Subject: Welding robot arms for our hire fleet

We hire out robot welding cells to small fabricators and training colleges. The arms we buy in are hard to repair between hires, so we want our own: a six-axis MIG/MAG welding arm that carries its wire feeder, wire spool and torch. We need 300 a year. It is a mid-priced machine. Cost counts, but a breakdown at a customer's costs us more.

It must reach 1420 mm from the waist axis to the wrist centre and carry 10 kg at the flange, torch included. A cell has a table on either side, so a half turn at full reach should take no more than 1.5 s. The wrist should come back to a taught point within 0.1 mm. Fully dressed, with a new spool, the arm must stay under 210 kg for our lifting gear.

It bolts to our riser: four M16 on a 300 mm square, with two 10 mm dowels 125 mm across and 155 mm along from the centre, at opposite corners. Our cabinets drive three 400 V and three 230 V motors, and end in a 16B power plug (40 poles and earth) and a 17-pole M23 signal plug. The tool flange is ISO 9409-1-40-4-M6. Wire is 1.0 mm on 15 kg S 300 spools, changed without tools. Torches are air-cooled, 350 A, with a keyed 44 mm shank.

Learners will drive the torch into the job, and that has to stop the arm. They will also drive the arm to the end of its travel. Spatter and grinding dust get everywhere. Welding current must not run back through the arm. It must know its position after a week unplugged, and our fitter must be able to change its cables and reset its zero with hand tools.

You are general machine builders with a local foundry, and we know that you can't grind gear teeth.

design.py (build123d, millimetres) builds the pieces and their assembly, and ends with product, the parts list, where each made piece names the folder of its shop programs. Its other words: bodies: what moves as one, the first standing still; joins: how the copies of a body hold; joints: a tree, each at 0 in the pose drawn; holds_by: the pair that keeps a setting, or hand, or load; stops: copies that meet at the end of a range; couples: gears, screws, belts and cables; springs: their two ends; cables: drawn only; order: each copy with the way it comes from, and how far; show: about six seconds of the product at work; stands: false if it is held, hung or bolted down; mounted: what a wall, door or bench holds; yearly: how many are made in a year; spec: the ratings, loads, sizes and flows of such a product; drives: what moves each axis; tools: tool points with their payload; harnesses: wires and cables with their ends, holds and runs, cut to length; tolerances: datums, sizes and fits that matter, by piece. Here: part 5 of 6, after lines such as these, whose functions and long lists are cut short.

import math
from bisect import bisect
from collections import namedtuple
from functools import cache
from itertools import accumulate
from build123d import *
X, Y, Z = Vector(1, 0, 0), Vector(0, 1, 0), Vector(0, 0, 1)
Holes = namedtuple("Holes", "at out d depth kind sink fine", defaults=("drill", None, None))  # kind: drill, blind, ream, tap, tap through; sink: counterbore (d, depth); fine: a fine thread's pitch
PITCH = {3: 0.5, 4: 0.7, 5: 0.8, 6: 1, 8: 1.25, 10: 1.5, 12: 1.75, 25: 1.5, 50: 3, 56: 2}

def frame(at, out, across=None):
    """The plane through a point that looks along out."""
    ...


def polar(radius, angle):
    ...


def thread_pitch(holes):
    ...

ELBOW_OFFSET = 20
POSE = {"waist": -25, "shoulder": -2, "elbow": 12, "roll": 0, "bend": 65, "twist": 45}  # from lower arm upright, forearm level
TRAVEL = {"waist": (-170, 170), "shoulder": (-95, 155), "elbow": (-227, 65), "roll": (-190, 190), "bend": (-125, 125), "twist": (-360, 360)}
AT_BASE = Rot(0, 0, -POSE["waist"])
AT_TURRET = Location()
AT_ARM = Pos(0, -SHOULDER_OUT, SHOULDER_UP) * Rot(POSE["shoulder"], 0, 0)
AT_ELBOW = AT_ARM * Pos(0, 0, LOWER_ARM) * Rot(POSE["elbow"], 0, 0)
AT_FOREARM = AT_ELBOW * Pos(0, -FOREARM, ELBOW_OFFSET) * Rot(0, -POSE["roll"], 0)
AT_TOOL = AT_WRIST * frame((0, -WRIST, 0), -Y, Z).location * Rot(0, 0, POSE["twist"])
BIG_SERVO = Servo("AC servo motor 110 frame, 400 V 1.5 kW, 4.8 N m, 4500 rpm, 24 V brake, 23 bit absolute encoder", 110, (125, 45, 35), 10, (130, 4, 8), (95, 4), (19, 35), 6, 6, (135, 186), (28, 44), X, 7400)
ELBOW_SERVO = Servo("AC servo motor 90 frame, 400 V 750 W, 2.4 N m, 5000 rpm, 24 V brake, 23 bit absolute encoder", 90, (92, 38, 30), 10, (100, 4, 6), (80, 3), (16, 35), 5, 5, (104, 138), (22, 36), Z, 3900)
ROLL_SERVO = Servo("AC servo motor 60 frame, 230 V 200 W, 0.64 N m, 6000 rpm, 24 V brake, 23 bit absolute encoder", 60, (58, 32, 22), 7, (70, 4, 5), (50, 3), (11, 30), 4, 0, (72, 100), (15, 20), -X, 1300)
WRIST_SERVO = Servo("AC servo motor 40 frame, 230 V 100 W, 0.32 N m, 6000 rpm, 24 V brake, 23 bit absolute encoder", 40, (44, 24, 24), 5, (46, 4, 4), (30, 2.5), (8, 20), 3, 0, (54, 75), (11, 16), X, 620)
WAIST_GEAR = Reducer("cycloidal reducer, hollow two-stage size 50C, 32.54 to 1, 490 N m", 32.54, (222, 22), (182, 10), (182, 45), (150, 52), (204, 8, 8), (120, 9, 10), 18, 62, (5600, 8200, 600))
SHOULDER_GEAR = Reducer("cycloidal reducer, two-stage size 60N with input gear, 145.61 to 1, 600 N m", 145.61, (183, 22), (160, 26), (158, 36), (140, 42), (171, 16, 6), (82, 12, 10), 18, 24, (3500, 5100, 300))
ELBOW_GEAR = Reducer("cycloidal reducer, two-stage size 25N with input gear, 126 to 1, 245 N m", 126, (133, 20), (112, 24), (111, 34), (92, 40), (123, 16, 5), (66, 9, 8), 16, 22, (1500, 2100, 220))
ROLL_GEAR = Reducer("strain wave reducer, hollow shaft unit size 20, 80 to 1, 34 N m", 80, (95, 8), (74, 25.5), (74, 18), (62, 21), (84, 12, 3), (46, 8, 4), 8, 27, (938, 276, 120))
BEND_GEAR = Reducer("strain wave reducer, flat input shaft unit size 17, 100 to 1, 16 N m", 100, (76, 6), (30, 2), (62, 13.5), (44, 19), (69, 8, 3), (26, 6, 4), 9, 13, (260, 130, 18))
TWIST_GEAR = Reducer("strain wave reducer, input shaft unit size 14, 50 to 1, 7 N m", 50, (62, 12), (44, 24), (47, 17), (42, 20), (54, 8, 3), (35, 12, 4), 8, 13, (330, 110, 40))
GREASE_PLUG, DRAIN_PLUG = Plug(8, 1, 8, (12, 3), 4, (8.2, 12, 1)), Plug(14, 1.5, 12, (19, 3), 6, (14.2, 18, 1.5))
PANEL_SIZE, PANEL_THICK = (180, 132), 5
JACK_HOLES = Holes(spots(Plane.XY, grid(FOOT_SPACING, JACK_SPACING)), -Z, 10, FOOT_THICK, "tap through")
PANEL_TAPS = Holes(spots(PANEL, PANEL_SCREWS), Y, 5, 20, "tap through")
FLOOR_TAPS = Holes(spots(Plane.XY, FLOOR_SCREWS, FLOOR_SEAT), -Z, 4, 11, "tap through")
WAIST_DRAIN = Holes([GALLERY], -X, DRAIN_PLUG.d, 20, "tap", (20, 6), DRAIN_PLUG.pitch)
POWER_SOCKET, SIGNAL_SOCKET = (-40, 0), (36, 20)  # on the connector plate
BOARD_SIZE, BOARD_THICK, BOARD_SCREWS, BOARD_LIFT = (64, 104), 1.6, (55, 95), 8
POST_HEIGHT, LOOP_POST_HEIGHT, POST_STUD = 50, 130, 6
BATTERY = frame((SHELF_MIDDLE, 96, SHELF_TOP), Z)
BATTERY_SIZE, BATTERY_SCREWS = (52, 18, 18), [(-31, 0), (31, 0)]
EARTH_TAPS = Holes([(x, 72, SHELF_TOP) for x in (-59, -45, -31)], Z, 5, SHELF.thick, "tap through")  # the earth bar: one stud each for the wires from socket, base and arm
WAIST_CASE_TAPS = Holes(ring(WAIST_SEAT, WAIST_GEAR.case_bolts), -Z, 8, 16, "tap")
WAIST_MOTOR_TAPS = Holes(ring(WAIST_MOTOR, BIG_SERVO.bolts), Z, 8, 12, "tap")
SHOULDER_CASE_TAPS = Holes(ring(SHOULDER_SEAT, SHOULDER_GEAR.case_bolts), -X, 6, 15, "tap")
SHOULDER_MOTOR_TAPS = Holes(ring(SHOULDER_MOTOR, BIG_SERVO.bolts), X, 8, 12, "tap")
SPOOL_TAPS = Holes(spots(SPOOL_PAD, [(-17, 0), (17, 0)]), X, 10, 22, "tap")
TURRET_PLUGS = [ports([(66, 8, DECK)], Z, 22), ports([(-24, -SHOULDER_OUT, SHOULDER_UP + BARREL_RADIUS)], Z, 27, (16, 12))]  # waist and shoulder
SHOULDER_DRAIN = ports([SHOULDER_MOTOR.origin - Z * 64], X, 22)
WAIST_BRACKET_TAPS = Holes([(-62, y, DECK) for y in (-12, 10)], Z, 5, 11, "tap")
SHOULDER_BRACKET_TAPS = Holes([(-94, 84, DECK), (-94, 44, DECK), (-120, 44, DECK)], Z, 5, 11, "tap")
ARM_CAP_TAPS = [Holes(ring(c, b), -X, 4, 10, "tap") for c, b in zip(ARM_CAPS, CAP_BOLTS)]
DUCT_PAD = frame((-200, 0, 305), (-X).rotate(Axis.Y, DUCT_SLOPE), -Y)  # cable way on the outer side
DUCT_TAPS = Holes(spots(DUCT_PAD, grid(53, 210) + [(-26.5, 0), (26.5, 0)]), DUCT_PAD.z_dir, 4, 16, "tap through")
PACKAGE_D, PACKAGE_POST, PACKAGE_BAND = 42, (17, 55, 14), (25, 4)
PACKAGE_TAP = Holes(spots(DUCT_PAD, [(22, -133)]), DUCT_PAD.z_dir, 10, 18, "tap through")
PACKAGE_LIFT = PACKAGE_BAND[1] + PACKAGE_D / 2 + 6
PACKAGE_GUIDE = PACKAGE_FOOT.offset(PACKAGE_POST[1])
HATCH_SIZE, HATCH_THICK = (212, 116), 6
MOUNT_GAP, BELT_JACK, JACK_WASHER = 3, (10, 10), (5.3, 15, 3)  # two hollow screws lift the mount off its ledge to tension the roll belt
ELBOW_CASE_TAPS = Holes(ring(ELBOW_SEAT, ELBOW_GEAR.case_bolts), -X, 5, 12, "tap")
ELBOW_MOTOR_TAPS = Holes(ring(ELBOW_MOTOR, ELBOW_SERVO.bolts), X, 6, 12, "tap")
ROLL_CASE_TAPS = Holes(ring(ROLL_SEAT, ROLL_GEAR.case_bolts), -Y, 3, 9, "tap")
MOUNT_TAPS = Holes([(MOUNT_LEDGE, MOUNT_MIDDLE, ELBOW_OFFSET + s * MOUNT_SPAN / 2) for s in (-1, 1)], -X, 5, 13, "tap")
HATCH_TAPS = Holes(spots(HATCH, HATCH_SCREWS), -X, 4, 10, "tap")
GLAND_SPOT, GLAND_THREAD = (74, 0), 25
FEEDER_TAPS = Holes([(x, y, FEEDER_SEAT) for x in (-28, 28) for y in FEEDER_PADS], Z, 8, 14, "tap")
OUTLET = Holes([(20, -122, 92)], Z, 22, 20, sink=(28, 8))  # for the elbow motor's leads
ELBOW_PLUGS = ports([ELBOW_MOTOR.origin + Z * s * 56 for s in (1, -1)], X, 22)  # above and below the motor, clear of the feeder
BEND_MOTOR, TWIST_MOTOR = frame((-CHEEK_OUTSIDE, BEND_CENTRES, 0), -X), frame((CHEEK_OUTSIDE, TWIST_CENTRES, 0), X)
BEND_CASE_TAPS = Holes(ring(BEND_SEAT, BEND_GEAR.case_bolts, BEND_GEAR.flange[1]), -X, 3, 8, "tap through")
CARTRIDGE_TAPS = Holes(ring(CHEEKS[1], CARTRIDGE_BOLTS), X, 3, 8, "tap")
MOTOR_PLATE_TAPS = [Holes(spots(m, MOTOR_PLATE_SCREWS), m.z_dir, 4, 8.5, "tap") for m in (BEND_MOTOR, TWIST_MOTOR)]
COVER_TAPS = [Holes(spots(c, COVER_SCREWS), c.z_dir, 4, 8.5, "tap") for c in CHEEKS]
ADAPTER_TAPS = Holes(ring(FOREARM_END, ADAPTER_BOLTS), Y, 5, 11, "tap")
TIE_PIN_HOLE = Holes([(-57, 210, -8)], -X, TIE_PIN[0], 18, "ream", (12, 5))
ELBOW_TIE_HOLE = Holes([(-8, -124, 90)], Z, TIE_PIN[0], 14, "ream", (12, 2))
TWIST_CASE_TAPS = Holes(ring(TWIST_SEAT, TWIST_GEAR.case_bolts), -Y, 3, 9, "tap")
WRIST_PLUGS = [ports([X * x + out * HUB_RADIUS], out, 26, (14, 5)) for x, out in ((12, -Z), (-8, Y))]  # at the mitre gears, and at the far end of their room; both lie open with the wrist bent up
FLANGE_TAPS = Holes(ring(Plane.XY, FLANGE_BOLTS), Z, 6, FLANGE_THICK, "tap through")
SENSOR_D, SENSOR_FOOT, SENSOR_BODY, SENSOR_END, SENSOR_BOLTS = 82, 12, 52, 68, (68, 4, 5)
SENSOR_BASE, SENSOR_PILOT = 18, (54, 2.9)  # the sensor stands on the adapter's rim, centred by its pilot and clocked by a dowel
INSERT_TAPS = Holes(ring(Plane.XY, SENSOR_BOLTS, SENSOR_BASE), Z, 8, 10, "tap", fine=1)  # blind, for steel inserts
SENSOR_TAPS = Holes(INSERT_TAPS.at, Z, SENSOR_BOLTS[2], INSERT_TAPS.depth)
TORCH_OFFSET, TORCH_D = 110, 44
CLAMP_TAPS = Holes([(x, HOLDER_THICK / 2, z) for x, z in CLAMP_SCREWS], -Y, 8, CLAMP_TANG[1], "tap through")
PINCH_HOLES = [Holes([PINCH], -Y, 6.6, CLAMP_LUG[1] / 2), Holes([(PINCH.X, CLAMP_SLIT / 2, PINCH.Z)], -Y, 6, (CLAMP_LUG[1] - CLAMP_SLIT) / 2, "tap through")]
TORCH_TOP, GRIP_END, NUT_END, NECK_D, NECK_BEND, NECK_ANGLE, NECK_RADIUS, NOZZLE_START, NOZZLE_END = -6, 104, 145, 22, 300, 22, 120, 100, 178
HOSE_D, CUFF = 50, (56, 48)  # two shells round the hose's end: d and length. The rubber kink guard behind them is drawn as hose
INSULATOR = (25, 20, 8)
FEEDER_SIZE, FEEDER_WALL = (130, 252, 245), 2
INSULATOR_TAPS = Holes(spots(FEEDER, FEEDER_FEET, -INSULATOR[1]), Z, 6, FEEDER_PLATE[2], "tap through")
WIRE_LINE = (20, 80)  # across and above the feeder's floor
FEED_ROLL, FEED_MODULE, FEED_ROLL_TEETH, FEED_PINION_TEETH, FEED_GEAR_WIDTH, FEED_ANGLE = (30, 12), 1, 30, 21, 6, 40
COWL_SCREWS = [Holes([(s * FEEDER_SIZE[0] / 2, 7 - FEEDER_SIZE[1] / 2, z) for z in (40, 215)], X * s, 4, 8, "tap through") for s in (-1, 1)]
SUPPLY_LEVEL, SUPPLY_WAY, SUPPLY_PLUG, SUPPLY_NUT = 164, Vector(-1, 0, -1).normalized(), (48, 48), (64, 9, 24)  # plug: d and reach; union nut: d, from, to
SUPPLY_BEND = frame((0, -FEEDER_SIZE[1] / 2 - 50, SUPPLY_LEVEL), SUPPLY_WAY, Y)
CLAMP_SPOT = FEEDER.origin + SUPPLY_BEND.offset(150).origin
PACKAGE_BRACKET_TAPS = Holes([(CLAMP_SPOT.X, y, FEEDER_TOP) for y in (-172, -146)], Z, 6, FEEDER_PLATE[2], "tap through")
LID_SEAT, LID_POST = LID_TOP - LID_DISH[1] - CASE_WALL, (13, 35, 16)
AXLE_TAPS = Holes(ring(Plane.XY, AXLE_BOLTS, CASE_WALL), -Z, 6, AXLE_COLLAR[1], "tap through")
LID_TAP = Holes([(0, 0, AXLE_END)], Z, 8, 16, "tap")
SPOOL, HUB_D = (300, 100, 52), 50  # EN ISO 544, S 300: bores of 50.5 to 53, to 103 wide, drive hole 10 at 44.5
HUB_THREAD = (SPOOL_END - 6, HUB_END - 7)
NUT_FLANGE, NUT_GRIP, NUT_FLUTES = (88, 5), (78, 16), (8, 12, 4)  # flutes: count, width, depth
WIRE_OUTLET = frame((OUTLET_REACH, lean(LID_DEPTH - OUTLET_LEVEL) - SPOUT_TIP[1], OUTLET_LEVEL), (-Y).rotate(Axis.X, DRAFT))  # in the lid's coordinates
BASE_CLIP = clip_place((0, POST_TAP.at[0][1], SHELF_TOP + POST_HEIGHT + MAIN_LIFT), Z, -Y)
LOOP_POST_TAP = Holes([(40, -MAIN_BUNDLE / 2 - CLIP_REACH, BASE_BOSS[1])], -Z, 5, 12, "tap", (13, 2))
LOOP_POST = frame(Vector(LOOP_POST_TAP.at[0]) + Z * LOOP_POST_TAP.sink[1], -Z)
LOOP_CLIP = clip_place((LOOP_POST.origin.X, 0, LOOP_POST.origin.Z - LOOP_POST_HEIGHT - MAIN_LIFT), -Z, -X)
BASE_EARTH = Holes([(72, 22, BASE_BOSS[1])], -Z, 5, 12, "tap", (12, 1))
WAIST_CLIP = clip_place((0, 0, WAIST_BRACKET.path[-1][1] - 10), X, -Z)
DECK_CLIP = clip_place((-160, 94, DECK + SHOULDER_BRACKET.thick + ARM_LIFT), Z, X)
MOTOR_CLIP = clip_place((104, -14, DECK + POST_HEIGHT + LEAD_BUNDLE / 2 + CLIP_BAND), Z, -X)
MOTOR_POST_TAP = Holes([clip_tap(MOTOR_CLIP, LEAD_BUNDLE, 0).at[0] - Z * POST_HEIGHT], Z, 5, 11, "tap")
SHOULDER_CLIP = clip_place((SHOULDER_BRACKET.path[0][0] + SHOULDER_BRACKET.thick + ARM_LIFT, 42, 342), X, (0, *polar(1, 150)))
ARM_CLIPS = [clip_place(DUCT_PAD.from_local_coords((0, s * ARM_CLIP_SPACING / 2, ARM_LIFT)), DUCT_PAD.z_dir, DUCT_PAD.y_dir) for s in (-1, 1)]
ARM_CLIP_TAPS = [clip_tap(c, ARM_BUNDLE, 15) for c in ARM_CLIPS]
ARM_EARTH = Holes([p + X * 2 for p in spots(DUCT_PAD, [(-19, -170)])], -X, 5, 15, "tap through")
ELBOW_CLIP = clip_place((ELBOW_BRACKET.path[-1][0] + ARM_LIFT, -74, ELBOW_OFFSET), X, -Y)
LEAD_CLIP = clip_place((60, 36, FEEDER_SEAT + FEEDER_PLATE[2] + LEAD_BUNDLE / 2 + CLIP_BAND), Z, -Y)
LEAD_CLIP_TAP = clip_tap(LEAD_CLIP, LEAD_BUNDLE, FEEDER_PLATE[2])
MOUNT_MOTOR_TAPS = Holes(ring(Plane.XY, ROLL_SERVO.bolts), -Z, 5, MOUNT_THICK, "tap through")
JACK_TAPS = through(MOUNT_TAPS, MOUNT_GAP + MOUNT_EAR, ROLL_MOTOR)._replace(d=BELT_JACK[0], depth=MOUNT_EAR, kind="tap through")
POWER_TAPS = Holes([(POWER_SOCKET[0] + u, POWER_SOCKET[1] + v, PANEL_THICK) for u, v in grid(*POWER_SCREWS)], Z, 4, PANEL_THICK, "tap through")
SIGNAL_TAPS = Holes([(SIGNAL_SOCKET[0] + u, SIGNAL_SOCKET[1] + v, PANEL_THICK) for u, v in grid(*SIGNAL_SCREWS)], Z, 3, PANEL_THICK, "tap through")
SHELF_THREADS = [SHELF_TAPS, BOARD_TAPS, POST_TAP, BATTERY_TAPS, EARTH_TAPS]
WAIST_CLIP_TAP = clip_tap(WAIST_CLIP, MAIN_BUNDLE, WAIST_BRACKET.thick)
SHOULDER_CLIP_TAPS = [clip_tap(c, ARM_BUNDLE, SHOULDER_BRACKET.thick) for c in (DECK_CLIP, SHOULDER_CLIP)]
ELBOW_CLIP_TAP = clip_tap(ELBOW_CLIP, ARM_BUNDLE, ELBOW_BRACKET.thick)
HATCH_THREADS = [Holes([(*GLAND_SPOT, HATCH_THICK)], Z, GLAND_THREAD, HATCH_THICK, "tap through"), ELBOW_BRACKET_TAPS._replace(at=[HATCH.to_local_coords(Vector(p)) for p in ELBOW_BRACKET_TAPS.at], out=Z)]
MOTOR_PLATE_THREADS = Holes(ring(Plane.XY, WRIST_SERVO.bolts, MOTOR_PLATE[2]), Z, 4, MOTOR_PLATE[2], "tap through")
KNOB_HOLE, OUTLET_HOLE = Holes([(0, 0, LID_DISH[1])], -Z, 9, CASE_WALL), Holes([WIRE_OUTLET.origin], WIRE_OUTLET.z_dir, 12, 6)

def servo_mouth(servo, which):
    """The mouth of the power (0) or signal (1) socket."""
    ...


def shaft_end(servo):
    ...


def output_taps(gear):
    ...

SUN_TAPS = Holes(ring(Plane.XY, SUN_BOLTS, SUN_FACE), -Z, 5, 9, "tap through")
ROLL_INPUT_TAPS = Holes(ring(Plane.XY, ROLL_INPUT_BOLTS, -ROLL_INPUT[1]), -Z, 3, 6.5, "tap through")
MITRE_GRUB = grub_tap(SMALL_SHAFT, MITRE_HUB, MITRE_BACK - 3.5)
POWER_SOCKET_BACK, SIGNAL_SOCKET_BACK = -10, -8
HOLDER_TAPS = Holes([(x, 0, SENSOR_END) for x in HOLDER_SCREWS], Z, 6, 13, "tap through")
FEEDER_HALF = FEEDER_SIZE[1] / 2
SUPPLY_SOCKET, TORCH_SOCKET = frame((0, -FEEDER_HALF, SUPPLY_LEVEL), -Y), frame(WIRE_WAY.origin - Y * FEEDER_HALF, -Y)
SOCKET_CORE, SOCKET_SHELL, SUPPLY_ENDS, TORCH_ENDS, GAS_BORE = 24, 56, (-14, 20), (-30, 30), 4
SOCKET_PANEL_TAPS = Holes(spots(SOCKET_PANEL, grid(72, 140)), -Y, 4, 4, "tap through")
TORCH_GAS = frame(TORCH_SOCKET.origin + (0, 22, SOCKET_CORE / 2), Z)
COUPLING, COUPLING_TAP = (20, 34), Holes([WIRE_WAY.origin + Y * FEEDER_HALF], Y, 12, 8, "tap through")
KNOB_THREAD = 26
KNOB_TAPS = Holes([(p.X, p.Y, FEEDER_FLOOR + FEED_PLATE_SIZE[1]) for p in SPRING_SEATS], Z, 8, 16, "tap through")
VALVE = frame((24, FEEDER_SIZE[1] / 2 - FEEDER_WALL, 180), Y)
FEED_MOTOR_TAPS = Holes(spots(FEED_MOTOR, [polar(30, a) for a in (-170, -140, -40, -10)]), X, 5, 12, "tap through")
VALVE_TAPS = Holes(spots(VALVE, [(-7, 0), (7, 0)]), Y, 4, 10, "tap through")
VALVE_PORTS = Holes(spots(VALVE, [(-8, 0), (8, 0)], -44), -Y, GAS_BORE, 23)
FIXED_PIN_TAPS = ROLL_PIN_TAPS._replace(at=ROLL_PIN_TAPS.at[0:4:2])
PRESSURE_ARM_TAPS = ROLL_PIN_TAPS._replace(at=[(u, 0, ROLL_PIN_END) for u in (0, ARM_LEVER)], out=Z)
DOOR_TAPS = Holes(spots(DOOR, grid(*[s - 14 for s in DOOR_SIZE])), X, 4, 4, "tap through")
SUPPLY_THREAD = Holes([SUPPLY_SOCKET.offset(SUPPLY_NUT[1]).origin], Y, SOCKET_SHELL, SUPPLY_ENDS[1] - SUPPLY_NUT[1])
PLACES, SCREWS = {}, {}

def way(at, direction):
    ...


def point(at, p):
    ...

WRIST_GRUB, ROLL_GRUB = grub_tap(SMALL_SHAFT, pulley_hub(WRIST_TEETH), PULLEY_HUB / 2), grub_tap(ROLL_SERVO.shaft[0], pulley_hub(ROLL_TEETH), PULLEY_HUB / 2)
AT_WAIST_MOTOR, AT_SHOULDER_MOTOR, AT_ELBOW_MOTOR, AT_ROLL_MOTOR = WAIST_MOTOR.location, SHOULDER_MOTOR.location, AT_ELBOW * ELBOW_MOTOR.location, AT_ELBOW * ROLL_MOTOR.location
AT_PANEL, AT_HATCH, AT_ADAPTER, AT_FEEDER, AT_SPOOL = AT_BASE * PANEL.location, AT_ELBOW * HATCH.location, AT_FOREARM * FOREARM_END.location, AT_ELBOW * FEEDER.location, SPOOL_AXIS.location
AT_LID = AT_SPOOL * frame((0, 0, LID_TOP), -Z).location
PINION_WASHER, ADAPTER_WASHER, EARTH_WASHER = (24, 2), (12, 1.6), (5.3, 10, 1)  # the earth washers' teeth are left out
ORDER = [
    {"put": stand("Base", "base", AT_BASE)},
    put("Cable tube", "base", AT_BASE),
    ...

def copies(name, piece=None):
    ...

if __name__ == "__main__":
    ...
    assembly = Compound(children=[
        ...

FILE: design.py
        *copies("Screw M5x30"),  # Screw M5x30
        *copies("Screw M5x80"),  # Screw M5x80
        *copies("Screw M6x12"),  # Screw M6x12
        *copies("Screw M6x16"),  # Screw M6x16
        *copies("Screw M6x20"),  # Screw M6x20
        *copies("Screw M6x35"),  # Screw M6x35
        *copies("Screw M6x45"),  # Screw M6x45
        *copies("Screw M6x55"),  # Screw M6x55
        *copies("Screw M8x20"),  # Screw M8x20
        *copies("Screw M8x30"),  # Screw M8x30
        *copies("Screw M8x35"),  # Screw M8x35
        *copies("Screw M10x25"),  # Screw M10x25
        *copies("Screw M10x35"),  # Screw M10x35
        *copies("Screw M10x40"),  # Screw M10x40
    ])


def threads(*patterns):
    return [{"male": False, "d": h.d, "pitch": thread_pitch(h), "from": list(Vector(p) - h.out * (h.sink or (0, 0))[1]), "to": list(Vector(p) - h.out * h.depth)} for h in patterns for p in h.at]


def stud(d, length, top=0, fine=None):
    return [{"male": True, "d": d, "pitch": fine or PITCH[d], "from": [0, 0, top], "to": [0, 0, top - length]}]


def male(taps):
    return [thread | {"male": True} for thread in threads(taps)]


def made(name, material, finish, *taps, **more):
    return {name: {"folder": name.lower().replace(" ", "_"), "material": material, "finish": finish, **({"threads": threads(*taps)} if taps else {}), **more}}


def bought(name, sold_as, material, finish, grams, tapped=None, **more):
    return {name: {"bought": sold_as, "material": material, "finish": finish, "grams": grams, **({"threads": tapped} if tapped else {}), **more}}


def servo_pieces(kind, servo):
    return (bought(f"{kind} motor stator", servo.name, "steel", BLACK, round(0.56 * servo.grams)) | bought(f"{kind} motor brake", servo.name, "steel", "#222224 paint", round(0.16 * servo.grams))
            | bought(f"{kind} motor encoder", servo.name, "aluminium", BLACK, round(0.06 * servo.grams))
            | bought(f"{kind} motor rotor", servo.name, "steel", "bright steel", round(0.22 * servo.grams), servo.end_thread and threads(shaft_end(servo))))


def reducer_pieces(kind, gear, *input_taps):
    return (bought(f"{kind} reducer case", gear.name, "alloy steel", "blackened steel", gear.grams[0]) | bought(f"{kind} reducer output", gear.name, "bearing steel", "bright steel", gear.grams[1], threads(output_taps(gear)))
            | bought(f"{kind} reducer input", gear.name, "alloy steel", "bright steel", gear.grams[2], threads(*input_taps)))


def standoff_threads(d, height, length):
    return stud(d, length) + threads(Holes([(0, 0, height)], Z, d, 2 * d))


def hinge(name, on, moves, at, axis=Z):
    limits = {"range": [limit - POSE[name] for limit in TRAVEL[name]]} if name in TRAVEL else {}
    return {"name": name, "type": "hinge", "on": on, "moves": moves, "at": point(at, (0, 0, 0)), "axis": way(at, axis), **limits}


def geared(follows, drive, ratio, kind):
    return {"follows": follows, "drive": drive, "ratio": ratio, "between": [f"{kind} reducer input-1", f"{kind} reducer output-1"], "unit": True}


def drive(joint, kind, copy, rated, peak, speed, **more):
    return {"joint": joint, "by": [f"{kind} motor stator-{copy}", f"{kind} motor rotor-{copy}"], "rated": rated, "peak": peak, "speed": speed, "brake": True, **more}


ORANGE, BLACK, RED, GREY = "#ee4a18 paint", "#1b1b1d paint", "#a82c3e paint", "#505052 plastic"
A356, WROUGHT, SHEET, LIGHT_SHEET = "aluminium A356", "aluminium 6061-T6", "mild steel S235", "aluminium 5052-H32"  # the foundry tempers the A356 links to T6 before they are machined
FEEDER_UNIT = "four-roll wire feeder with 42 V 100 W motor, worm gearbox, encoder and 24 V gas valve"
CENTRE_BEARING_UNIT, WRIST_BEARING_UNIT = "deep groove ball bearing 6810, 50 x 65 x 7", "deep groove ball bearing 6806-2RS, 30 x 42 x 7"
TORCH_UNIT = "robot MIG/MAG torch, air-cooled, 350 A, 22 degree neck"
SENSOR_UNIT = "torch shock sensor, spring-seated, 24 V break contact"
SPOOL_UNIT = "welding wire G3Si1 1.0 mm, 15 kg on spool S 300"
LINKS = ["base", *sorted({link for places in PLACES.values() for link, _ in places} - {"base"})]


def through_points(link, at, *points):
    return [[link, point(at, p), way(at, Vector(heading).normalized())] for p, heading in points]


# About 1450 long: it arches behind the arm, and its ends are never more than 1270 apart
WIRE_CONDUIT = (through_points("turret", AT_LID * WIRE_OUTLET.location, ((0, 0, 36), Z)) + through_points("turret", AT_TURRET, ((350, 310, 875), (-0.55, 1, 0.75)))
                + through_points("lower arm", AT_TURRET, ((165, 520, 1020), (-1, 0.65, 0.75)), ((-25, 500, 1180), (-0.7, -1, 0.8)))
                + through_points("elbow", AT_TURRET, ((-20, 240, 1275), (0.3, -1, 0.2))) + through_points("elbow", AT_FEEDER, ((WIRE_LINE[0], FEEDER_HALF + COUPLING[1], WIRE_LINE[1]), -Y)))

HOSE_PACKAGE = (through_points("elbow", AT_FEEDER, (TORCH_SOCKET.offset(TORCH_ENDS[1]).origin, -Y))
                + through_points("elbow", AT_ELBOW, ((35, -340, 218), (-0.3, -1, 0.15)), ((15, -480, 236), (0.4, -1, 0)), ((140, -555, 190), (1, 0.2, -0.4)), ((205, -410, 118), (-0.3, 1, -0.2)),
                                 ((90, -322, 128), (-1, 0, 0.2)), ((-35, -440, 170), (-0.3, -1, 0.2)), ((-56, -582, 176), (-0.15, -1, -0.15)))
                + through_points("tool", AT_TOOL, ((TORCH_OFFSET, 0, TORCH_TOP - CUFF[1]), Z), ((TORCH_OFFSET, 0, TORCH_TOP), Z)))
SUPPLY_PACKAGE = (through_points("elbow", AT_FEEDER, (SUPPLY_BEND.offset(SUPPLY_PLUG[1]).origin, SUPPLY_WAY)) + through_points("elbow", AT_ELBOW, (CLAMP_SPOT + SUPPLY_WAY * PACKAGE_BAND[0] / 2, SUPPLY_WAY))
                  + through_points("lower arm", AT_TURRET, ((-208, -294, 935), (-0.33, 0.62, -1))) + through_points("lower arm", AT_ARM * PACKAGE_GUIDE.location, ((0, 0, PACKAGE_LIFT), -Y))
                  + through_points("turret", AT_TURRET, ((-315, -140, 285), (-0.14, 0.28, -1))) + through_points("base", AT_TURRET, ((-485, 180, PACKAGE_D / 2), (-0.55, 1, 0))))


def hold(at, p, along, **how):
    return {**how, "at": point(at, p), "along": way(at, Vector(along).normalized())}


def end(at, plane, **how):
    return {**how, "at": point(at, plane.origin), "out": way(at, plane.z_dir), "row": way(at, plane.x_dir)}


def led(at, *points):
    return [point(at, p) for p in points]


def covered(cover, *via):
    return {"via": list(via), "cover": cover}


def cavities(k, plug):
    """The pins that U, V, W, earth and the brake of axis k take in a plug."""
    if plug in COLUMNS:
        last = COLUMNS[plug]
        return 1, last + 1, 2, last + 2, last, 2 * last
    first = 6 * (k - FIRST_AXIS.get(plug, k)) + 1
    return range(first, first + 6)


def motor_wires(k, start, finish):
    """The phases, earth and brake of axis k between two plugs."""
    phase_wire, phase_amps, brake_wire, brake_amps = MOTORS[k - 1][-4:]
    leads = [(f"{phase}{k}", phase_wire, colour, phase_amps) for phase, colour in zip("UVW", ("brown", "black", "grey"))] + [("PE", phase_wire, "green-yellow", 0)]
    leads += [(f"BRAKE{k}{side}", brake_wire, colour, brake_amps) for side, colour in zip("PN", ("red", "blue"))]
    return [[net, f"{start}.{a}", f"{finish}.{b}", f"AWG{size} {ROBOT_WIRE} {colour}", amps] for a, b, (net, size, colour, amps) in zip(cavities(k, start), cavities(k, finish), leads)]


def encoder_cable(k, start, finish, skip=(0, 0), mm2=0.08, d=3.8):
    """The screen goes to a pin of its own at every plug, and so from the encoder's case to the board."""
    cores = zip(("+5V", "GND", f"D{k}P", f"D{k}N", "VBAT", "GND", "SCREEN"), ("red", "black", "green", "yellow", "brown", "white", "drain"))
    return {"kind": f"6x{mm2} screened twisted-pair robot cable", "d": d, "from": start, "to": finish,
            "cores": [[net, str(skip[0] + pin), str(skip[1] + pin), colour, 0.1 * (net != "SCREEN")] for pin, (net, colour) in enumerate(cores, 1)]}


def motor_ends(*axes):
    return {f"{name}{k}": end(at, servo_mouth(servo, which), on=f"{kind} motor {part}-{copy}", by=plugs[which], keyed="power and encoder plugs differ; a numbered sleeve gives the axis")
            for k, (kind, copy, at, servo, plugs, *_) in enumerate(MOTORS, 1) if k in axes for which, (name, part) in enumerate((("motor", "brake"), ("encoder", "encoder")))}


def pair_ends(harness):
    """This harness's halves of the plug pairs."""
    return {name: end(at, frame(spot, onward * (-1 if harness == "Arm" else 1)), by=plug, body=link, mates=f"{other if harness == 'Arm' else 'Arm'}.{name}", keyed="a housing of its own size, and a numbered sleeve")
            for name, (other, plug, link, at, spot, onward) in PLUG_PAIRS.items() if harness in ("Arm", other)}


SMALL_PLUGS, ROBOT_WIRE, CONDUIT = ("Micro-Fit 2x3", "DF11 2x4"), "PTFE flex 600 V", "conduit 7.5"
EARTH_WIRE = f"1.5 mm2 {ROBOT_WIRE} green-yellow"
# Each motor: piece, copy, place, servo, plugs, phase wire, amps, brake wire, amps
MOTORS = [("Main", 1, AT_WAIST_MOTOR, BIG_SERVO, ("M23", "M23"), 18, 3.2, 22, 0.8), ("Main", 2, AT_SHOULDER_MOTOR, BIG_SERVO, ("M23", "M23"), 18, 3.2, 22, 0.8),
          ("Elbow", 1, AT_ELBOW_MOTOR, ELBOW_SERVO, ("M17", "M17"), 20, 1.8, 24, 0.5), ("Roll", 1, AT_ROLL_MOTOR, ROLL_SERVO, SMALL_PLUGS, 22, 1.6, 24, 0.3),
          ("Wrist", 1, AT_FOREARM * BEND_MOTOR.location, WRIST_SERVO, SMALL_PLUGS, 24, 0.9, 24, 0.25), ("Wrist", 2, AT_FOREARM * TWIST_MOTOR.location, WRIST_SERVO, SMALL_PLUGS, 24, 0.9, 24, 0.25)]
# No two plug pairs within reach of each other are alike. Each 400 V motor has a 600 V Mini-Fit of its own length, in which empty cavities part the brake from the phases;
# the 230 V motors have Micro-Fits.
COLUMNS, FIRST_AXIS = {"axis1": 6, "axis2": 5, "axis3": 4, "elbow power": 4}, {"power": 1, "axes456": 4, "wrist power": 5}
MINI_FIT = {name: f"Mini-Fit 2x{columns}" for name, columns in COLUMNS.items()}
# The arm harness is a wear part, and unplugs in the base and behind the elbow cover. Each pair: other harness, plug, link, place, the way to the other harness
PLUG_PAIRS = {**{name: ("Panel", MINI_FIT.get(name, "Micro-Fit 2x9"), "base", AT_BASE, (42, 178, 52 + 18 * k), Y) for k, name in enumerate(("axis1", "axis2", "axis3", "axes456"))},
              "elbow power": ("Elbow motor", MINI_FIT["elbow power"], "elbow", AT_ELBOW, (-26, -108, 56), X), "elbow signal": ("Elbow motor", SMALL_PLUGS[1], "elbow", AT_ELBOW, (-26, -112, 40), X),
              "wrist power": ("Wrist", "Micro-Fit 2x6", "elbow", AT_ELBOW, (-2, -122, -44), X), "wrist signal": ("Wrist", "DF11 2x7", "elbow", AT_ELBOW, (-2, -122, -30), X)}
SHELF_EARTHS = [end(AT_BASE, frame(Vector(p) + Z * EARTH_WASHER[2], -Y, Z), on=f"Earth washer-{k}", by="ring M5") for k, p in enumerate(EARTH_TAPS.at, 2)]

PANEL_HARNESS = {
    "name": "Panel", "after": "Signal socket-1",
    "ends": pair_ends("Panel") | {"earth": SHELF_EARTHS[0], "power": end(AT_PANEL, frame((*POWER_SOCKET, PANEL_THICK + POWER_SOCKET_BACK), -Z), on="Connector plate-1", drawn="Power socket-1", by="heavy-duty 41", amps=16)},
    "runs": [["power", 60, "axis1"], ["power", 50, "axis2"], ["power", 50, "axis3"], ["power", 64, "axes456"], ["earth", 275, *led(AT_BASE, (-64, 46, 66), (-52, 110, 116), (10, 190, 112)), "power"]],
    "wires": [wire for k in range(1, 7) for wire in motor_wires(k, "power", f"axis{k}" if k < 4 else "axes456")] + [["PE", "power.41", "earth.1", EARTH_WIRE]],
}
ARM_HARNESS = {
    "name": "Arm", "after": "Arm clip-4",
    "ends": motor_ends(1, 2, 4) | pair_ends("Arm") | {f"board{k}": {"board": "Encoder board-1", "ref": f"J{k}", "keyed": "numbered sleeves"} for k in range(1, 7)} | {
        "base bond": SHELF_EARTHS[1], "base earth": end(AT_BASE, frame(BASE_EARTH.at[0], X, -Z), on="Earth washer-1", by="ring M5"),
        "arm bond": SHELF_EARTHS[2], "arm earth": end(AT_ARM, frame(ARM_EARTH.at[0] - X * EARTH_WASHER[2], Z, -X), on="Earth washer-5", by="ring M5")},
    "holds": {
        "base fork": hold(AT_BASE, BASE_CLIP.origin + Y * 40, -Y),
        "base clip": hold(AT_BASE, BASE_CLIP.origin, BASE_CLIP.y_dir, by="Main clip-3"),
        "loop clip": hold(AT_BASE, LOOP_CLIP.origin, LOOP_CLIP.y_dir, by="Main clip-1"),
        "post tie": hold(AT_BASE, LOOP_POST.origin + (0, 7, -70), Z, tie="Loop post-1"),
        "waist clip": hold(AT_TURRET, WAIST_CLIP.origin, -WAIST_CLIP.y_dir, by="Main clip-2"),
        "motor clip": hold(AT_TURRET, MOTOR_CLIP.origin, X, by="Lead clip-1"),
        "deck clip": hold(AT_TURRET, DECK_CLIP.origin, -DECK_CLIP.y_dir, by="Arm clip-1"),
        "shoulder clip": hold(AT_TURRET, SHOULDER_CLIP.origin, SHOULDER_CLIP.y_dir, by="Arm clip-2"),
        "lower clip": hold(AT_ARM, ARM_CLIPS[0].origin, ARM_CLIPS[0].y_dir, by="Arm clip-3"),
        "upper clip": hold(AT_ARM, ARM_CLIPS[1].origin, ARM_CLIPS[1].y_dir, by="Arm clip-4"),
        "elbow clip": hold(AT_ELBOW, ELBOW_CLIP.origin, ELBOW_CLIP.y_dir, by="Arm clip-5", after="@elbow cable bracket"),
        "gland": hold(AT_HATCH, (*GLAND_SPOT, HATCH_THICK + 7), -Z, by="Cable gland-1", after="Cable gland-1"),
    },
    "runs": [
        ["axis1", 95, "base fork"], ["axis2", 85, "base fork"], ["axis3", 80, "base fork"], ["axes456", 82, "base fork"],
        *[[f"board{k}", length, "base fork"] for k, length in enumerate((80, 63, 91, 80, 106, 96), 1)],
        ["base bond", 125, *led(AT_BASE, (-34, 30, 62)), "base clip"], ["arm bond", 115, *led(AT_BASE, (-20, 34, 62)), "base clip"],
        covered("sleeve", "base fork", 40, "base clip"),
        covered("sleeve", "base clip", 400, *led(AT_BASE, (-24, 0, 96), (-10, -84, 72), (62, -98, 52), (98, -40, 42)), "loop clip"),  # this loop lets the shelf slide out for a new battery, board or harness
        covered("sleeve", "loop clip", 462, *led(AT_BASE, (8, 0, 52), (0, 0, 110), (0, 0, 310)), "waist clip"),  # 390 mm on the axis take the waist's twist: 440 degrees a metre, which 3.8 mm cables bear
        ["loop clip", 100, *led(AT_BASE, (62, 0, 62)), "post tie", 125, *led(AT_BASE, (96, 16, 152)), "base earth"], covered("sleeve", "lower clip", 56, *led(AT_ARM * DUCT_PAD.location, (-14, -133, 9)), "arm earth"),
        covered(CONDUIT, "waist clip", 185, *led(AT_TURRET, (0, -20, 512), (-24, -42, 490), (-56, -38, 452)), "motor1"), covered("sleeve", "waist clip", 165, *led(AT_TURRET, (-16, -18, 526), (-54, -42, 512)), "encoder1"),
        covered(CONDUIT, "waist clip", 260, *led(AT_TURRET, (30, -4, 520), (60, -10, 470), (66, -14, 400)), "motor clip", 80, "motor2"), covered("sleeve", "motor clip", 130, "encoder2"),
        covered("sleeve", "waist clip", 390, *led(AT_TURRET, (-46, 6, 534), (-96, 14, 490), (-98, 36, 410), (-106, 80, 346)), "deck clip", 105, "shoulder clip", 405, "lower clip", 312, "upper clip", 470, "elbow clip", 135, "gland"),
        ["gland", 80, "elbow power"], ["gland", 80, "elbow signal"], ["gland", 120, "wrist power"], ["gland", 115, "wrist signal"],
        covered("sleeve", "gland", 215, *led(AT_ELBOW, (-10, -138, 0), (24, -162, -10)), "motor4"), ["gland", 190, *led(AT_ELBOW, (-20, -128, 2), (14, -138, -8)), "encoder4"],
    ],
    "wires": [*motor_wires(1, "axis1", "motor1"), *motor_wires(2, "axis2", "motor2"), *motor_wires(3, "axis3", "elbow power"), *motor_wires(4, "axes456", "motor4"),
              *motor_wires(5, "axes456", "wrist power"), *motor_wires(6, "axes456", "wrist power"),
              ["PE", "base bond.1", "base earth.1", EARTH_WIRE], ["PE", "arm bond.1", "arm earth.1", EARTH_WIRE]],
    "cables": [*[encoder_cable(k, f"board{k}", f"encoder{k}") for k in (1, 2, 4)], encoder_cable(3, "board3", "elbow signal"), encoder_cable(5, "board5", "wrist signal"), encoder_cable(6, "board6", "wrist signal", (0, 7))],
}
ELBOW_HARNESS = {
    "name": "Elbow motor", "after": "Arm clip-4",
    "ends": motor_ends(3) | {"motor3": motor_ends(3)["motor3"] | {"row": way(AT_ELBOW, Y), "exit": way(AT_ELBOW, Z)}} | pair_ends("Elbow motor"),  # an angled power plug
    "holds": {"outlet": hold(AT_ELBOW, Vector(OUTLET.at[0]) - Z * 18, Z), "lead clip": hold(AT_ELBOW, LEAD_CLIP.origin, Y, by="Lead clip-2", after="Lead clip-2")},
    "runs": [["elbow power", 50, "outlet"], ["elbow signal", 62, "outlet"],
             covered(CONDUIT, "outlet", 194, *led(AT_ELBOW, (24, -98, 112), (56, -20, 112)), "lead clip", 140, "motor3"), covered("sleeve", "lead clip", 196, *led(AT_ELBOW, (68, 80, 50)), "encoder3")],
    "wires": motor_wires(3, "elbow power", "motor3"),
    "cables": [encoder_cable(3, "elbow signal", "encoder3")],
}
WRIST_HARNESS = {
    "name": "Wrist", "after": "Arm clip-4",
    "ends": motor_ends(5, 6) | pair_ends("Wrist"),
    "holds": {"elbow tie": hold(AT_ELBOW, (0, ELBOW_TIE_HOLE.at[0][1], ELBOW_OFFSET), -Y, tie="Tie pin-1"), "forearm tie": hold(AT_FOREARM, (0, TIE_PIN_HOLE.at[0][1], 0), -Y, tie="Tie pin-2")},
    "runs": [
        ["wrist power", 140, *led(AT_ELBOW, (40, -112, -16), (24, -96, 18)), "elbow tie"], ["wrist signal", 115, *led(AT_ELBOW, (30, -110, -14), (20, -98, 12)), "elbow tie"],
        ["elbow tie", 329, "forearm tie"],  # all of it on the axis: 580 degrees a metre, which 3 mm cables bear
        # slack, so that each motor is plugged outside its window
        ["forearm tie", 140, *led(AT_FOREARM, (-20, 182, -12), (-24, 214, -34)), "motor5"], ["forearm tie", 120, *led(AT_FOREARM, (-14, 180, -8), (0, 196, -38)), "encoder5"],
        ["forearm tie", 175, *led(AT_FOREARM, (22, 176, 28), (14, 140, 38)), "motor6"], ["forearm tie", 160, *led(AT_FOREARM, (-14, 170, 36)), "encoder6"],
    ],
    "wires": motor_wires(5, "wrist power", "motor5") + motor_wires(6, "wrist power", "motor6"),
    "cables": [encoder_cable(k, "wrist signal", f"encoder{k}", (skip, 0), 0.05, 3) for k, skip in ((5, 0), (6, 7))],
}
SIGNAL_NETS = [("+5V", "red", 0.6), ("GND", "black", 0.6), *[(f"D{k}{side}", colour, 0.02) for k in range(1, 7) for side, colour in zip("PN", ("green", "yellow"))], ("VSENSE", "brown", 0), ("GND", "black", 0.6), ("SCREEN", "drain", 0)]
SIGNAL_HARNESS = {
    "name": "Signal", "after": "Signal socket-1",
    "ends": {"board": {"board": "Encoder board-1", "ref": "J7"},
             "socket": end(AT_PANEL, frame((*SIGNAL_SOCKET, PANEL_THICK + SIGNAL_SOCKET_BACK), -Z), on="Connector plate-1", drawn="Signal socket-1", by="M23 17")},
    "runs": [["board", 65, "socket"]],
    "cables": [{"kind": "16x0.14 screened twisted-pair cable", "d": 6.2, "from": "board", "to": "socket", "cores": [[net, str(pin), str(pin), colour, amps] for pin, (net, colour, amps) in enumerate(SIGNAL_NETS, 1)]}],
}
BATTERY_HARNESS = {
    "name": "Battery", "after": "Battery-1",
    "ends": {"board": {"board": "Encoder board-1", "ref": "J8"}, "cell": end(AT_BASE * BATTERY.location, frame((-10, 0, BATTERY_SIZE[2]), Z), on="Battery-1", by="lead")},
    "runs": [["cell", 50, "board"]],
    "wires": [["BAT1", "cell.1", "board.1", "AWG26 red", 0.01], ["GND", "cell.2", "board.2", "AWG26 black", 0.01]],
}
FEEDER_HARNESS = {
    "name": "Feeder", "after": "Tension knob-2",
    "ends": {"supply": end(AT_FEEDER, frame(SUPPLY_SOCKET.origin + (0, FEEDER_WALL, 23), Y), on="Socket panel-1", by="solder", pitch=3),
             "torch": end(AT_FEEDER, frame(TORCH_SOCKET.origin + (0, FEEDER_WALL, -23), Y), on="Socket panel-1", by="solder", pitch=3),
             "motor": end(AT_FEEDER, frame((-13, 30, 216), X), on="Feed motor-1", by="Micro-Fit 2x3"),
             "valve": end(AT_FEEDER, frame(VALVE.offset(-38).origin + Z * 28, -Y), on="Gas valve-1", by="spade 4.8", pitch=9)},
    "holds": {"roof": hold(AT_FEEDER, (20, -20, FEEDER_SIZE[2] - FEEDER_WALL - 4), Y, by="tape", on="Feeder case-1")},
    "runs": [covered("sleeve", "supply", 125, "roof"), ["roof", 90, "motor"], ["roof", 115, "valve"], covered("sleeve", "supply", 180, *led(AT_FEEDER, (-18, -100, 160), (-12, -100, 80)), "torch")],
    "wires": [[net, f"supply.{pin}", to, wire, amps] for pin, (net, to, wire, amps) in enumerate([
        ("SHOCK24V", "torch.1", "AWG24 brown", 0.02), ("SHOCK", "torch.2", "AWG24 black", 0.02),
        ("FEEDP", "motor.1", "AWG20 red", 3), ("FEEDN", "motor.2", "AWG20 black", 3), ("TACHO5V", "motor.3", "AWG24 orange", 0.05), ("TACHO0V", "motor.4", "AWG24 grey", 0.05),
        ("TACHOA", "motor.5", "AWG24 green", 0.01), ("TACHOB", "motor.6", "AWG24 yellow", 0.01), ("GASP", "valve.1", "AWG20 brown", 0.3), ("GASN", "valve.2", "AWG20 blue", 0.3)], 1)],
}
GAS_HOSES = [{
    "name": name, "after": "Tension knob-2",
    "ends": {"socket": end(AT_FEEDER, mouth, on=socket, by="fitting"), "valve": end(AT_FEEDER, frame(port, -Y), on="Gas valve-1", by="fitting")},
    "runs": [["socket", length, *led(AT_FEEDER, via), "valve"]],
    "cables": [{"kind": "PU hose 6x4", "d": 6, "from": "socket", "to": "valve"}],
} for port, (name, socket, mouth, length, via) in zip(VALVE_PORTS.at, [("Gas in", "Supply socket-1", frame(SUPPLY_SOCKET.offset(SUPPLY_ENDS[0]).origin, Y), 200, (18, -20, 180)),
                                                                       ("Gas out", "Torch socket-1", TORCH_GAS, 245, (34, -60, 166))])]
SENSOR_HARNESS = {
    "name": "Shock sensor",
    "ends": {"sensor": end(AT_TOOL, frame((*polar(SENSOR_D / 2, 60), SENSOR_BASE + 6), (*polar(1, 60), 0), Z), on="Shock sensor body-1", by="lead"),
             "torch": end(AT_TOOL, frame((TORCH_OFFSET, TORCH_D / 2, TORCH_TOP + 10), Y), on="Torch body-1", by="JST SM 2")},
    "runs": [covered("sleeve", "sensor", 130, "torch")],
    "wires": [["SHOCK24V", "sensor.1", "torch.1", "AWG24 silicone brown", 0.02], ["SHOCK", "sensor.2", "torch.2", "AWG24 silicone black", 0.02]],
}


def move(axes, seconds, feed=0):
    """With feed, the pinion's turn so far, the arc burns: the torch runs steadily and the spool pays out what the rolls draw."""
    wire = {"wire feed": -feed, "spool": round(feed * FEED_PINION_TEETH / FEED_ROLL_TEETH * FEED_ROLL[0] / SPOOL[0])} if feed else {}
    return {"move": dict(zip(POSE, axes)) | wire, "seconds": seconds, "steady": bool(feed)}


SHOW = [move((-23, 6, 9, 8, -7, -25), 0.9),
        move((-8, 1, 14, 5, -9, -8), 0.6, 500), move((8, 1, 13, 2, -9, 10), 0.6, 1000), move((22, 7, 8, -1, -8, 28), 0.6, 1500), move((28, 20, -5, -1, 22, 56), 0.7, 2100),
        move((26, 17, -17, -2, 38, 56), 0.4), move((-145, -20, -5, 70, -15, -40), 1.6), move((0, 0, 0, 0, 0, 0), 1.4)]

product = {
    "name": "Six-axis MIG/MAG welding robot, 1420 mm reach",
    "yearly": 300,
    "pieces": {
        **made("Base", "cast iron", BLACK, JACK_HOLES, PANEL_TAPS, LOOP_POST_TAP, BASE_EARTH, FLOOR_TAPS, WAIST_DRAIN),
        **made("Turret", "cast iron", ORANGE, WAIST_CASE_TAPS, WAIST_MOTOR_TAPS, SHOULDER_CASE_TAPS, SHOULDER_MOTOR_TAPS, SPOOL_TAPS, WAIST_BRACKET_TAPS, SHOULDER_BRACKET_TAPS, MOTOR_POST_TAP, *TURRET_PLUGS, SHOULDER_DRAIN),
        **made("Lower arm", A356, ORANGE, *ARM_CAP_TAPS, DUCT_TAPS, *ARM_CLIP_TAPS, ARM_EARTH, PACKAGE_TAP),
        **made("Elbow housing", A356, ORANGE, ELBOW_CASE_TAPS, ELBOW_MOTOR_TAPS, ROLL_CASE_TAPS, MOUNT_TAPS, HATCH_TAPS, FEEDER_TAPS, ELBOW_PLUGS),
        **made("Forearm", A356, ORANGE, BEND_CASE_TAPS, CARTRIDGE_TAPS, *MOTOR_PLATE_TAPS, *COVER_TAPS, ADAPTER_TAPS),
        **made("Side cover", A356, ORANGE),
        **made("Wrist body", A356, ORANGE, TWIST_CASE_TAPS, *WRIST_PLUGS),
        **made("Cable tube", "steel C45", "blackened steel"),
        **made("Waist stop pin", "alloy steel 42CrMo4", "blackened steel"),
        **made("Shoulder stop pin", "steel C45", "blackened steel"),
        **made("Elbow stop pin", "steel C45", "blackened steel"),
        **made("Shoulder bolt ring", "steel C45", "blackened steel"),
        **made("Elbow bolt ring", "steel C45", "blackened steel"),
        **made("Wrist bolt ring", "steel C45", "blackened steel"),
        **made("Centre gear", "case-hardening steel 16MnCr5", "bright steel"),
        **made("Waist pinion", "case-hardening steel 16MnCr5", "bright steel"),
        **made("Roll pulley", WROUGHT, "aluminium"),
        **made("Forearm adapter", WROUGHT, ORANGE),
        **made("Wire sleeve", WROUGHT, "aluminium"),
        **made("Bevel cartridge", "steel C45", "blackened steel"),
        **made("Bearing spacer", WROUGHT, "aluminium"),
        **made("Bevel shaft", "steel C45", "bright steel"),
        **made("Tool flange", "steel C45", "blackened steel", FLANGE_TAPS),
        **made("Sensor adapter", "phenolic laminate", "#2c2826 plastic", INSERT_TAPS),
        **made("Spool axle", WROUGHT, "aluminium", AXLE_TAPS, LID_TAP),
        **made("Spool hub", "acetal (POM)", "black plastic", threads=stud(HUB_D, HUB_THREAD[1] - HUB_THREAD[0], HUB_THREAD[1])),
        **made("Spool nut", "acetal (POM)", "black plastic", Holes([(0, 0, 0)], -Z, HUB_D, NUT_GRIP[1])),
        **made("Insulating disc", "acetal (POM)", "black plastic"),
        **made("Roll motor mount", WROUGHT, "aluminium", MOUNT_MOTOR_TAPS, JACK_TAPS),
        **made("Torch holder", WROUGHT, "aluminium"),
        **made("Torch clamp", WROUGHT, "aluminium", CLAMP_TAPS, PINCH_HOLES[1]),
        **made("Connector plate", SHEET, BLACK, POWER_TAPS, SIGNAL_TAPS),
        **made("Floor plate", SHEET, "zinc steel"),
        **made("Floor gasket", "foam", "black rubber"),  # closed-cell EPDM, self-adhesive
        **made("Board shelf", SHEET, "zinc steel", *SHELF_THREADS),
        **made("Waist cable bracket", SHEET, BLACK, WAIST_CLIP_TAP),
        **made("Shoulder cable bracket", SHEET, BLACK, *SHOULDER_CLIP_TAPS),
        **made("Elbow cable bracket", SHEET, BLACK, ELBOW_CLIP_TAP),
        **made("Cable duct", LIGHT_SHEET, ORANGE),
        **made("Shoulder cap", LIGHT_SHEET, ORANGE),
        **made("Elbow cap", LIGHT_SHEET, ORANGE),
        **made("Elbow cover", LIGHT_SHEET, ORANGE, *HATCH_THREADS),
        **made("Motor plate", SHEET, "zinc steel", MOTOR_PLATE_THREADS),
        **made("Feeder plate", LIGHT_SHEET, BLACK, INSULATOR_TAPS, LEAD_CLIP_TAP, PACKAGE_BRACKET_TAPS),
        **made("Package bracket", SHEET, BLACK),
        **made("Spool bracket", SHEET, BLACK),
        **made("Bearing retainer", SHEET, "zinc steel"),
        **made("Belt guide", SHEET, "zinc steel"),
        **made("Brake washer", SHEET, "zinc steel"),
        **made("Brake lining", "cork", "cork"),
        **made("Brake spring", "spring steel", "spring steel"),
        **made("Pressure spring", "spring steel", "spring steel"),
        **made("Encoder board", "FR4", "green"),
        **made("Spool case", "ABS", GREY),
        **made("Spool lid", "ABS", GREY),
        **made("Feeder cowl", "ABS", "#1e1c1c plastic"),
        **servo_pieces("Main", BIG_SERVO), **servo_pieces("Elbow", ELBOW_SERVO), **servo_pieces("Roll", ROLL_SERVO), **servo_pieces("Wrist", WRIST_SERVO),
        **reducer_pieces("Waist", WAIST_GEAR, SUN_TAPS), **reducer_pieces("Shoulder", SHOULDER_GEAR), **reducer_pieces("Elbow", ELBOW_GEAR),
        **reducer_pieces("Roll", ROLL_GEAR, ROLL_INPUT_TAPS), **reducer_pieces("Bend", BEND_GEAR), **reducer_pieces("Twist", TWIST_GEAR),
        **bought("Waist seal", "rotary shaft seal 40 x 52 x 7, type A, NBR", "rubber NBR", "black rubber", 14),
        **bought("Shoulder seal", "rotary shaft seal 35 x 52 x 7, type A, NBR", "rubber NBR", "black rubber", 18),
        **bought("Elbow seal", "rotary shaft seal 30 x 47 x 7, type A, NBR", "rubber NBR", "black rubber", 16),
        **bought("Waist O-ring", "O-ring 178 x 2, NBR", "rubber NBR", "black rubber", 2),
        **bought("Shoulder O-ring", "O-ring 156 x 2, NBR", "rubber NBR", "black rubber", 2),
        **bought("Elbow O-ring", "O-ring 108 x 2, NBR", "rubber NBR", "black rubber", 1),
        **bought("Carrier O-ring", "O-ring 70 x 2, NBR", "rubber NBR", "black rubber", 1),
        **bought("Hub O-ring", "O-ring 32 x 2, NBR", "rubber NBR", "black rubber", 0.4),
        **bought("Shoulder screw seal", "bonded seal M6, 6.7 x 11 x 1, nitrile", "steel", "zinc steel", 0.4),
        **bought("Elbow screw seal", "bonded seal M5, 5.7 x 10 x 1, nitrile", "steel", "zinc steel", 0.3),
        **bought("Wrist pulley", "timing pulley HTD 3M, 24 teeth, 6 mm belt, flanged, bore 8 with keyway", "aluminium", "aluminium", 12, threads(WRIST_GRUB)),
        **bought("Plain pulley", "timing pulley HTD 3M, 24 teeth, 6 mm belt, no flanges, bore 8 with keyway", "aluminium", "aluminium", 11, threads(WRIST_GRUB)),
        **bought("Roll motor pulley", "timing pulley HTD 3M, 40 teeth, 6 mm belt, no flanges, bore 11 with keyway", "aluminium", "aluminium", 36, threads(ROLL_GRUB)),
        **bought("Roll belt", "timing belt HTD 3M, 6 wide, endless, 216 long, 72 teeth", "rubber", "black rubber", 3, flexible=True),
        **bought("Bend belt", "timing belt HTD 3M, 6 wide, endless, 366 long, 122 teeth", "rubber", "black rubber", 5, flexible=True),
        **bought("Twist belt", "timing belt HTD 3M, 6 wide, endless, 264 long, 88 teeth", "rubber", "black rubber", 4, flexible=True),
        **bought("Mitre gear", "mitre gear, module 1.25, 20 teeth, bore 8 with keyway, hardened", "steel", "blackened steel", 26, threads(MITRE_GRUB)),
        **bought("Shaft key", "parallel key 3 x 3 x 8, round ends, JIS B 1301, steel C45", "steel", "bright steel", 0.5),

        **bought("Centre bearing outer ring", CENTRE_BEARING_UNIT, "bearing steel", "ground steel", 30), **bought("Centre bearing inner ring", CENTRE_BEARING_UNIT, "bearing steel", "ground steel", 21),
        **bought("Wrist bearing outer ring", WRIST_BEARING_UNIT, "bearing steel", "ground steel", 13), **bought("Wrist bearing inner ring", WRIST_BEARING_UNIT, "bearing steel", "ground steel", 13),
        **bought("Main clip", "P-clip 15 mm, rubber-lined steel, M5", "steel", "zinc steel", 9),
        **bought("Arm clip", "P-clip 13 mm, rubber-lined steel, M5", "steel", "zinc steel", 8),
        **bought("Lead clip", "P-clip 11 mm, rubber-lined steel, M5", "steel", "zinc steel", 7),
        **bought("Cable gland", "split cable gland M25 x 1.5, 12 to 17 mm", "PA6", "black plastic", 18, stud(GLAND_THREAD, 8)),
        **bought("Tube bush", "slit rubber cable bush 34 x 24", "rubber", "black rubber", 7),
        **bought("Tube boot", "slit conical cable boot for a 34 hole, lip 13 to 15 mm, silicone rubber", "silicone rubber", "black rubber", 9),
        **bought("Nose plug", "rubber pull plug for a 9 hole", "rubber", "black rubber", 1),
        **bought("Grease plug", "screw plug DIN908 M8x1, steel, hexagon socket 4", "steel", "zinc steel", 5.1, stud(GREASE_PLUG.d, GREASE_PLUG.length, fine=GREASE_PLUG.pitch)),
        **bought("Drain plug", "screw plug DIN908 M14x1.5, steel, hexagon socket 6", "steel", "zinc steel", 18.3, stud(DRAIN_PLUG.d, DRAIN_PLUG.length, fine=DRAIN_PLUG.pitch)),
        **bought("Grease plug ring", "sealing ring DIN7603 A 8x12x1, aluminium", "aluminium", "aluminium", 0.2),
        **bought("Drain plug ring", "sealing ring DIN7603 A 14x18x1.5, aluminium", "aluminium", "aluminium", 0.4),
        **bought("Thread insert", "threaded insert M5, outside M8x1, 10 long, steel", "steel", "zinc steel", 2.2,
                 stud(INSERT_TAPS.d, INSERT_TAPS.depth, fine=INSERT_TAPS.fine) + threads(SENSOR_TAPS._replace(at=[(0, 0, 0)]))),
        **bought("Lead bush", "slit rubber cable bush 22 x 12", "rubber", "black rubber", 4),
        **bought("Access plug", "ribbed rubber blanking plug 58 for a 56 hole", "rubber", "black rubber", 26),
        **bought("Shoulder stop", "polyurethane buffer sleeve 50 x 25 x 44, 90 Shore A", "polyurethane rubber", "#2a2220 plastic", 80),
        **bought("Elbow stop", "polyurethane buffer sleeve 34 x 18 x 42, 90 Shore A", "polyurethane rubber", "#2a2220 plastic", 34),
        **bought("Waist stop", "polyurethane buffer sleeve 28 x 20 x 24, 90 Shore A", "polyurethane rubber", "#2a2220 plastic", 9),
        **bought("Board standoff", "hexagon standoff M3 x 8, male-female", "brass", "brass", 1.5, standoff_threads(3, BOARD_LIFT, 4)),
        **bought("Clip post", "hexagon standoff M5 x 50, male-female", "steel", "zinc steel", 32, standoff_threads(5, POST_HEIGHT, POST_STUD)),
        **bought("Loop post", "hexagon standoff M5 x 130, male-female", "steel", "zinc steel", 86, standoff_threads(5, LOOP_POST_HEIGHT, POST_STUD)),
        **bought("Lid post", "hexagon standoff M8 x 35, male-female", "steel", "zinc steel", 40, standoff_threads(LID_TAP.d, *LID_POST[1:])),
        **bought("Package post", "hexagon standoff M10 x 55, male-female", "steel", "zinc steel", 104, standoff_threads(PACKAGE_TAP.d, *PACKAGE_POST[1:])),
        **bought("Package clamp", "two-screw pipe clamp 40 to 43 mm, rubber-lined, with stud M10", "steel", BLACK, 110, stud(PACKAGE_TAP.d, PACKAGE_POST[2])),
        **bought("Package guide", "two-screw sliding pipe clamp 46 mm, polyamide-lined, with stud M10", "steel", BLACK, 115, stud(PACKAGE_TAP.d, PACKAGE_POST[2])),
        **bought("Supply plug", "angled plug of the supply package for current, gas and control, union nut M56 x 2", "PA6-GF30", "black plastic", 330, threads(SUPPLY_THREAD)),
        **bought("Insulator", "standoff insulator 25 x 20, M6 male-female", "polyester", "#6e1c18 plastic", 24, standoff_threads(6, *INSULATOR[1:])),
        **bought("Power socket", "heavy-duty panel socket size 16B, 40 crimp contacts and earth, 16 A 500 V", "aluminium", "grey paint", 230),
        **bought("Signal socket", "M23 flange socket, 17 contacts", "brass", "nickel", 50),
        **bought("Battery", "lithium encoder battery 3.6 V 2.4 Ah, AA cell in a holder with lead", "plastic", "black plastic", 28),
        **bought("Pinion washer", "end washer 6.6 x 24 x 2", "steel", "blackened steel", 7),
        **bought("Roll washer", "end washer 5.5 x 16 x 2", "steel", "zinc steel", 3),
        **bought("Spacer ring", "spacer ring 8 x 10 x 1.5", "steel", "bright steel", 0.3),
        **bought("Inner spacer", "spacer sleeve 8.1 x 10 x 9", "steel", "bright steel", 2),
        **bought("Belt jack", "hollow adjusting screw M10 x 10, hexagon 6 through", "steel", "blackened steel", 3, stud(*BELT_JACK)),
        **bought("Jack washer", "thick washer 5.3 x 15 x 3, hardened", "steel", "zinc steel", 3.6),
        **bought("Axle washer", "end washer 8.4 x 32 x 3", "steel", "zinc steel", 18),
        **bought("Earth washer", "serrated contact washer 5.3 x 10, DIN 6798 A", "steel", "zinc steel", 0.3),
        **bought("Tie pin", "grooved pin 6 x 80, ISO 8745", "steel", "bright steel", 18),
        **bought("Lid knob", "star knob 40 with stud M8 x 14", "PA6", GREY, 28, stud(8, 14)),
        **bought("Wire outlet", "bulkhead quick coupling M12 for a wire conduit", "PA6", GREY, 9, stud(OUTLET_HOLE.d, 11)),
        **bought("Spool", SPOOL_UNIT, "PS", "black plastic", 700), **bought("Wire coil", SPOOL_UNIT, "steel", "copper", 15000),
        **bought("Welding wire", "welding wire G3Si1 1.0 mm", "steel", "copper", 2, prop=True),  # only the length that lies in the feeder is drawn, and at rest
        **bought("Feeder case", FEEDER_UNIT, "aluminium", RED, 1700, threads(*COWL_SCREWS, DOOR_TAPS, SOCKET_PANEL_TAPS, COUPLING_TAP)), **bought("Feeder door", FEEDER_UNIT, "aluminium", RED, 300),
        **bought("Door screw", "knurled thumbscrew M4 x 6, head 12 x 8", "steel", "zinc steel", 7, stud(DOOR_TAPS.d, 6)),
        **bought("Feed plate", FEEDER_UNIT, "PA6-GF30", "black plastic", 300, threads(FIXED_PIN_TAPS, KNOB_TAPS)), **bought("Feed motor", FEEDER_UNIT, "steel", BLACK, 2200, threads(FEED_MOTOR_TAPS)),
        **bought("Gas valve", FEEDER_UNIT, "brass", "brass", 200, threads(VALVE_TAPS)), **bought("Feed roll", FEEDER_UNIT, "steel", "bright steel", 88),
        **bought("Feed pinion", FEEDER_UNIT, "steel", "bright steel", 130), **bought("Pressure arm", FEEDER_UNIT, "steel", "zinc steel", 80, threads(PRESSURE_ARM_TAPS)),
        **bought("Tension knob", FEEDER_UNIT, "steel", "blackened steel", 28, stud(KNOB_TAPS.d, KNOB_THREAD)), **bought("Socket panel", FEEDER_UNIT, "PA6-GF30", "black plastic", 200, male(SUPPLY_THREAD)),
        **bought("Supply socket", FEEDER_UNIT, "brass", "brass", 125), **bought("Torch socket", FEEDER_UNIT, "brass", "brass", 220),
        **bought("Current bar", FEEDER_UNIT, "copper", "copper", 105), **bought("Conduit coupling", FEEDER_UNIT, "PA6", "black plastic", 14, male(COUPLING_TAP)),
        # The sensor's plate tilts only in a collision, and has no joint here
        **bought("Shock sensor body", SENSOR_UNIT, "aluminium", "aluminium", 480), **bought("Shock sensor plate", SENSOR_UNIT, "aluminium", BLACK, 170, threads(HOLDER_TAPS)),
        **bought("Torch body", TORCH_UNIT, "brass", "chrome", 520), **bought("Torch grip", TORCH_UNIT, "PA6", "#a02c3c plastic", 90), **bought("Torch neck", TORCH_UNIT, "copper", "chrome", 460),
        **bought("Gas nozzle", TORCH_UNIT, "copper", "nickel", 110), **bought("Contact tip", TORCH_UNIT, "copper", "copper", 40),
        **bought("Torch cuff", "end cuff of the torch's hose package, two screwed shells", "PA6", "black plastic", 32), **bought("Cuff tie", "cable tie 4.8 x 250, heat-stabilised", "PA6", "black plastic", 1.7, flexible=True),
        **{f"Shaft bearing {side} ring": {"bought": "BEARING 688"} for side in ("inner", "outer")},
        "Set screw": {"bought": "ISO4026 M4x4"}, "Adapter washer": {"bought": "ISO7089 M6"},
        "Flange dowel": {"bought": "ISO2338 6x14"}, "Torch dowel": {"bought": "ISO2338 6x16"}, "Hub dowel": {"bought": "ISO2338 8x20"}, "Wrist dowel": {"bought": "ISO2338 4x10"},
        "Lock nut": {"bought": "ISO7040 M5"}, "Outlet nut": {"bought": "ISO4035 M12"}, "Clamp nut": {"bought": "ISO4032 M10"},
        **{name: {"bought": f"ISO4762 M{d}x{length}", "finish": "blackened steel"} for name, (d, length) in SCREWS.items()},
    },
    "bodies": {link: [f"{name}-{k + 1}" for name, places in PLACES.items() for k, (on, _) in enumerate(places) if on == link] for link in LINKS},
    # Shaft seals, the grooved pins and the m6 dowels are sold oversize and drawn at their holes' size
    "joins": [
        ["Cable tube-1", "Base-1", "press"], ["Waist seal-1", "Turret-1", "press"], ["Shoulder seal-1", "Turret-1", "press"], ["Elbow seal-1", "Elbow housing-1", "press"],
        ["Lead bush-1", "Elbow housing-1", "press"], ["Tube boot-1", "Cable tube-1", "press"], ["Tube bush-1", "Base-1", "press"], ["Nose plug-1", "Elbow housing-1", "press"],
        ["Wire sleeve-1", "Forearm adapter-1", "glue"], ["Floor gasket-1", "Floor plate-1", "glue"],
        ["Tie pin-1", "Elbow housing-1", "press"], ["Tie pin-2", "Forearm-1", "press"], ["Flange dowel-1", "Tool flange-1", "press"],
        *[[f"Hub dowel-{k}", f"{kind} reducer output-1", "press"] for k, kind in enumerate(("Waist", "Shoulder", "Elbow"), 1)],
        *[[f"Wrist dowel-{k}", f"{kind} reducer output-1", "press"] for k, kind in enumerate(["Roll"] + 2 * ["Bend"] + 2 * ["Twist"], 1)],
        *[[f"Torch dowel-{k}", seat, "press"] for k, seat in enumerate(["Shock sensor body-1"] + 2 * ["Shock sensor plate-1"] + 2 * ["Torch holder-1"], 1)],
        # The stop pins are set with retaining compound
        *[join for kind, k, casting in (("Waist", 1, "Base-1"), ("Shoulder", 1, "Turret-1"), ("Elbow", 1, "Elbow housing-1"), ("Elbow", 2, "Elbow housing-1"))
          for join in ([f"{kind} stop pin-{k}", casting, "glue"], [f"{kind} stop-{k}", f"{kind} stop pin-{k}", "press"])],
        *[[f"Shaft bearing inner ring-{k}", "Bevel shaft-1", "press"] for k in (1, 2)],
        ["Centre bearing inner ring-1", "Centre gear-1", "press"], ["Wrist bearing outer ring-1", "Wrist body-1", "press"],
        # The feeder's two brass sockets come silver-soldered to the current bar and pressed into the panel; their knurls are left out
        *[join for kind in ("Supply", "Torch") for join in ([f"{kind} socket-1", "Socket panel-1", "press"], ["Current bar-1", f"{kind} socket-1", "solder"])],
        ["Access plug-1", "Forearm-1", "press"], ["Torch body-1", "Torch clamp-1", "clamp"], ["Torch cuff-1", "Torch body-1", "clamp"], ["Cuff tie-1", "Torch cuff-1", "tie"],
    ],
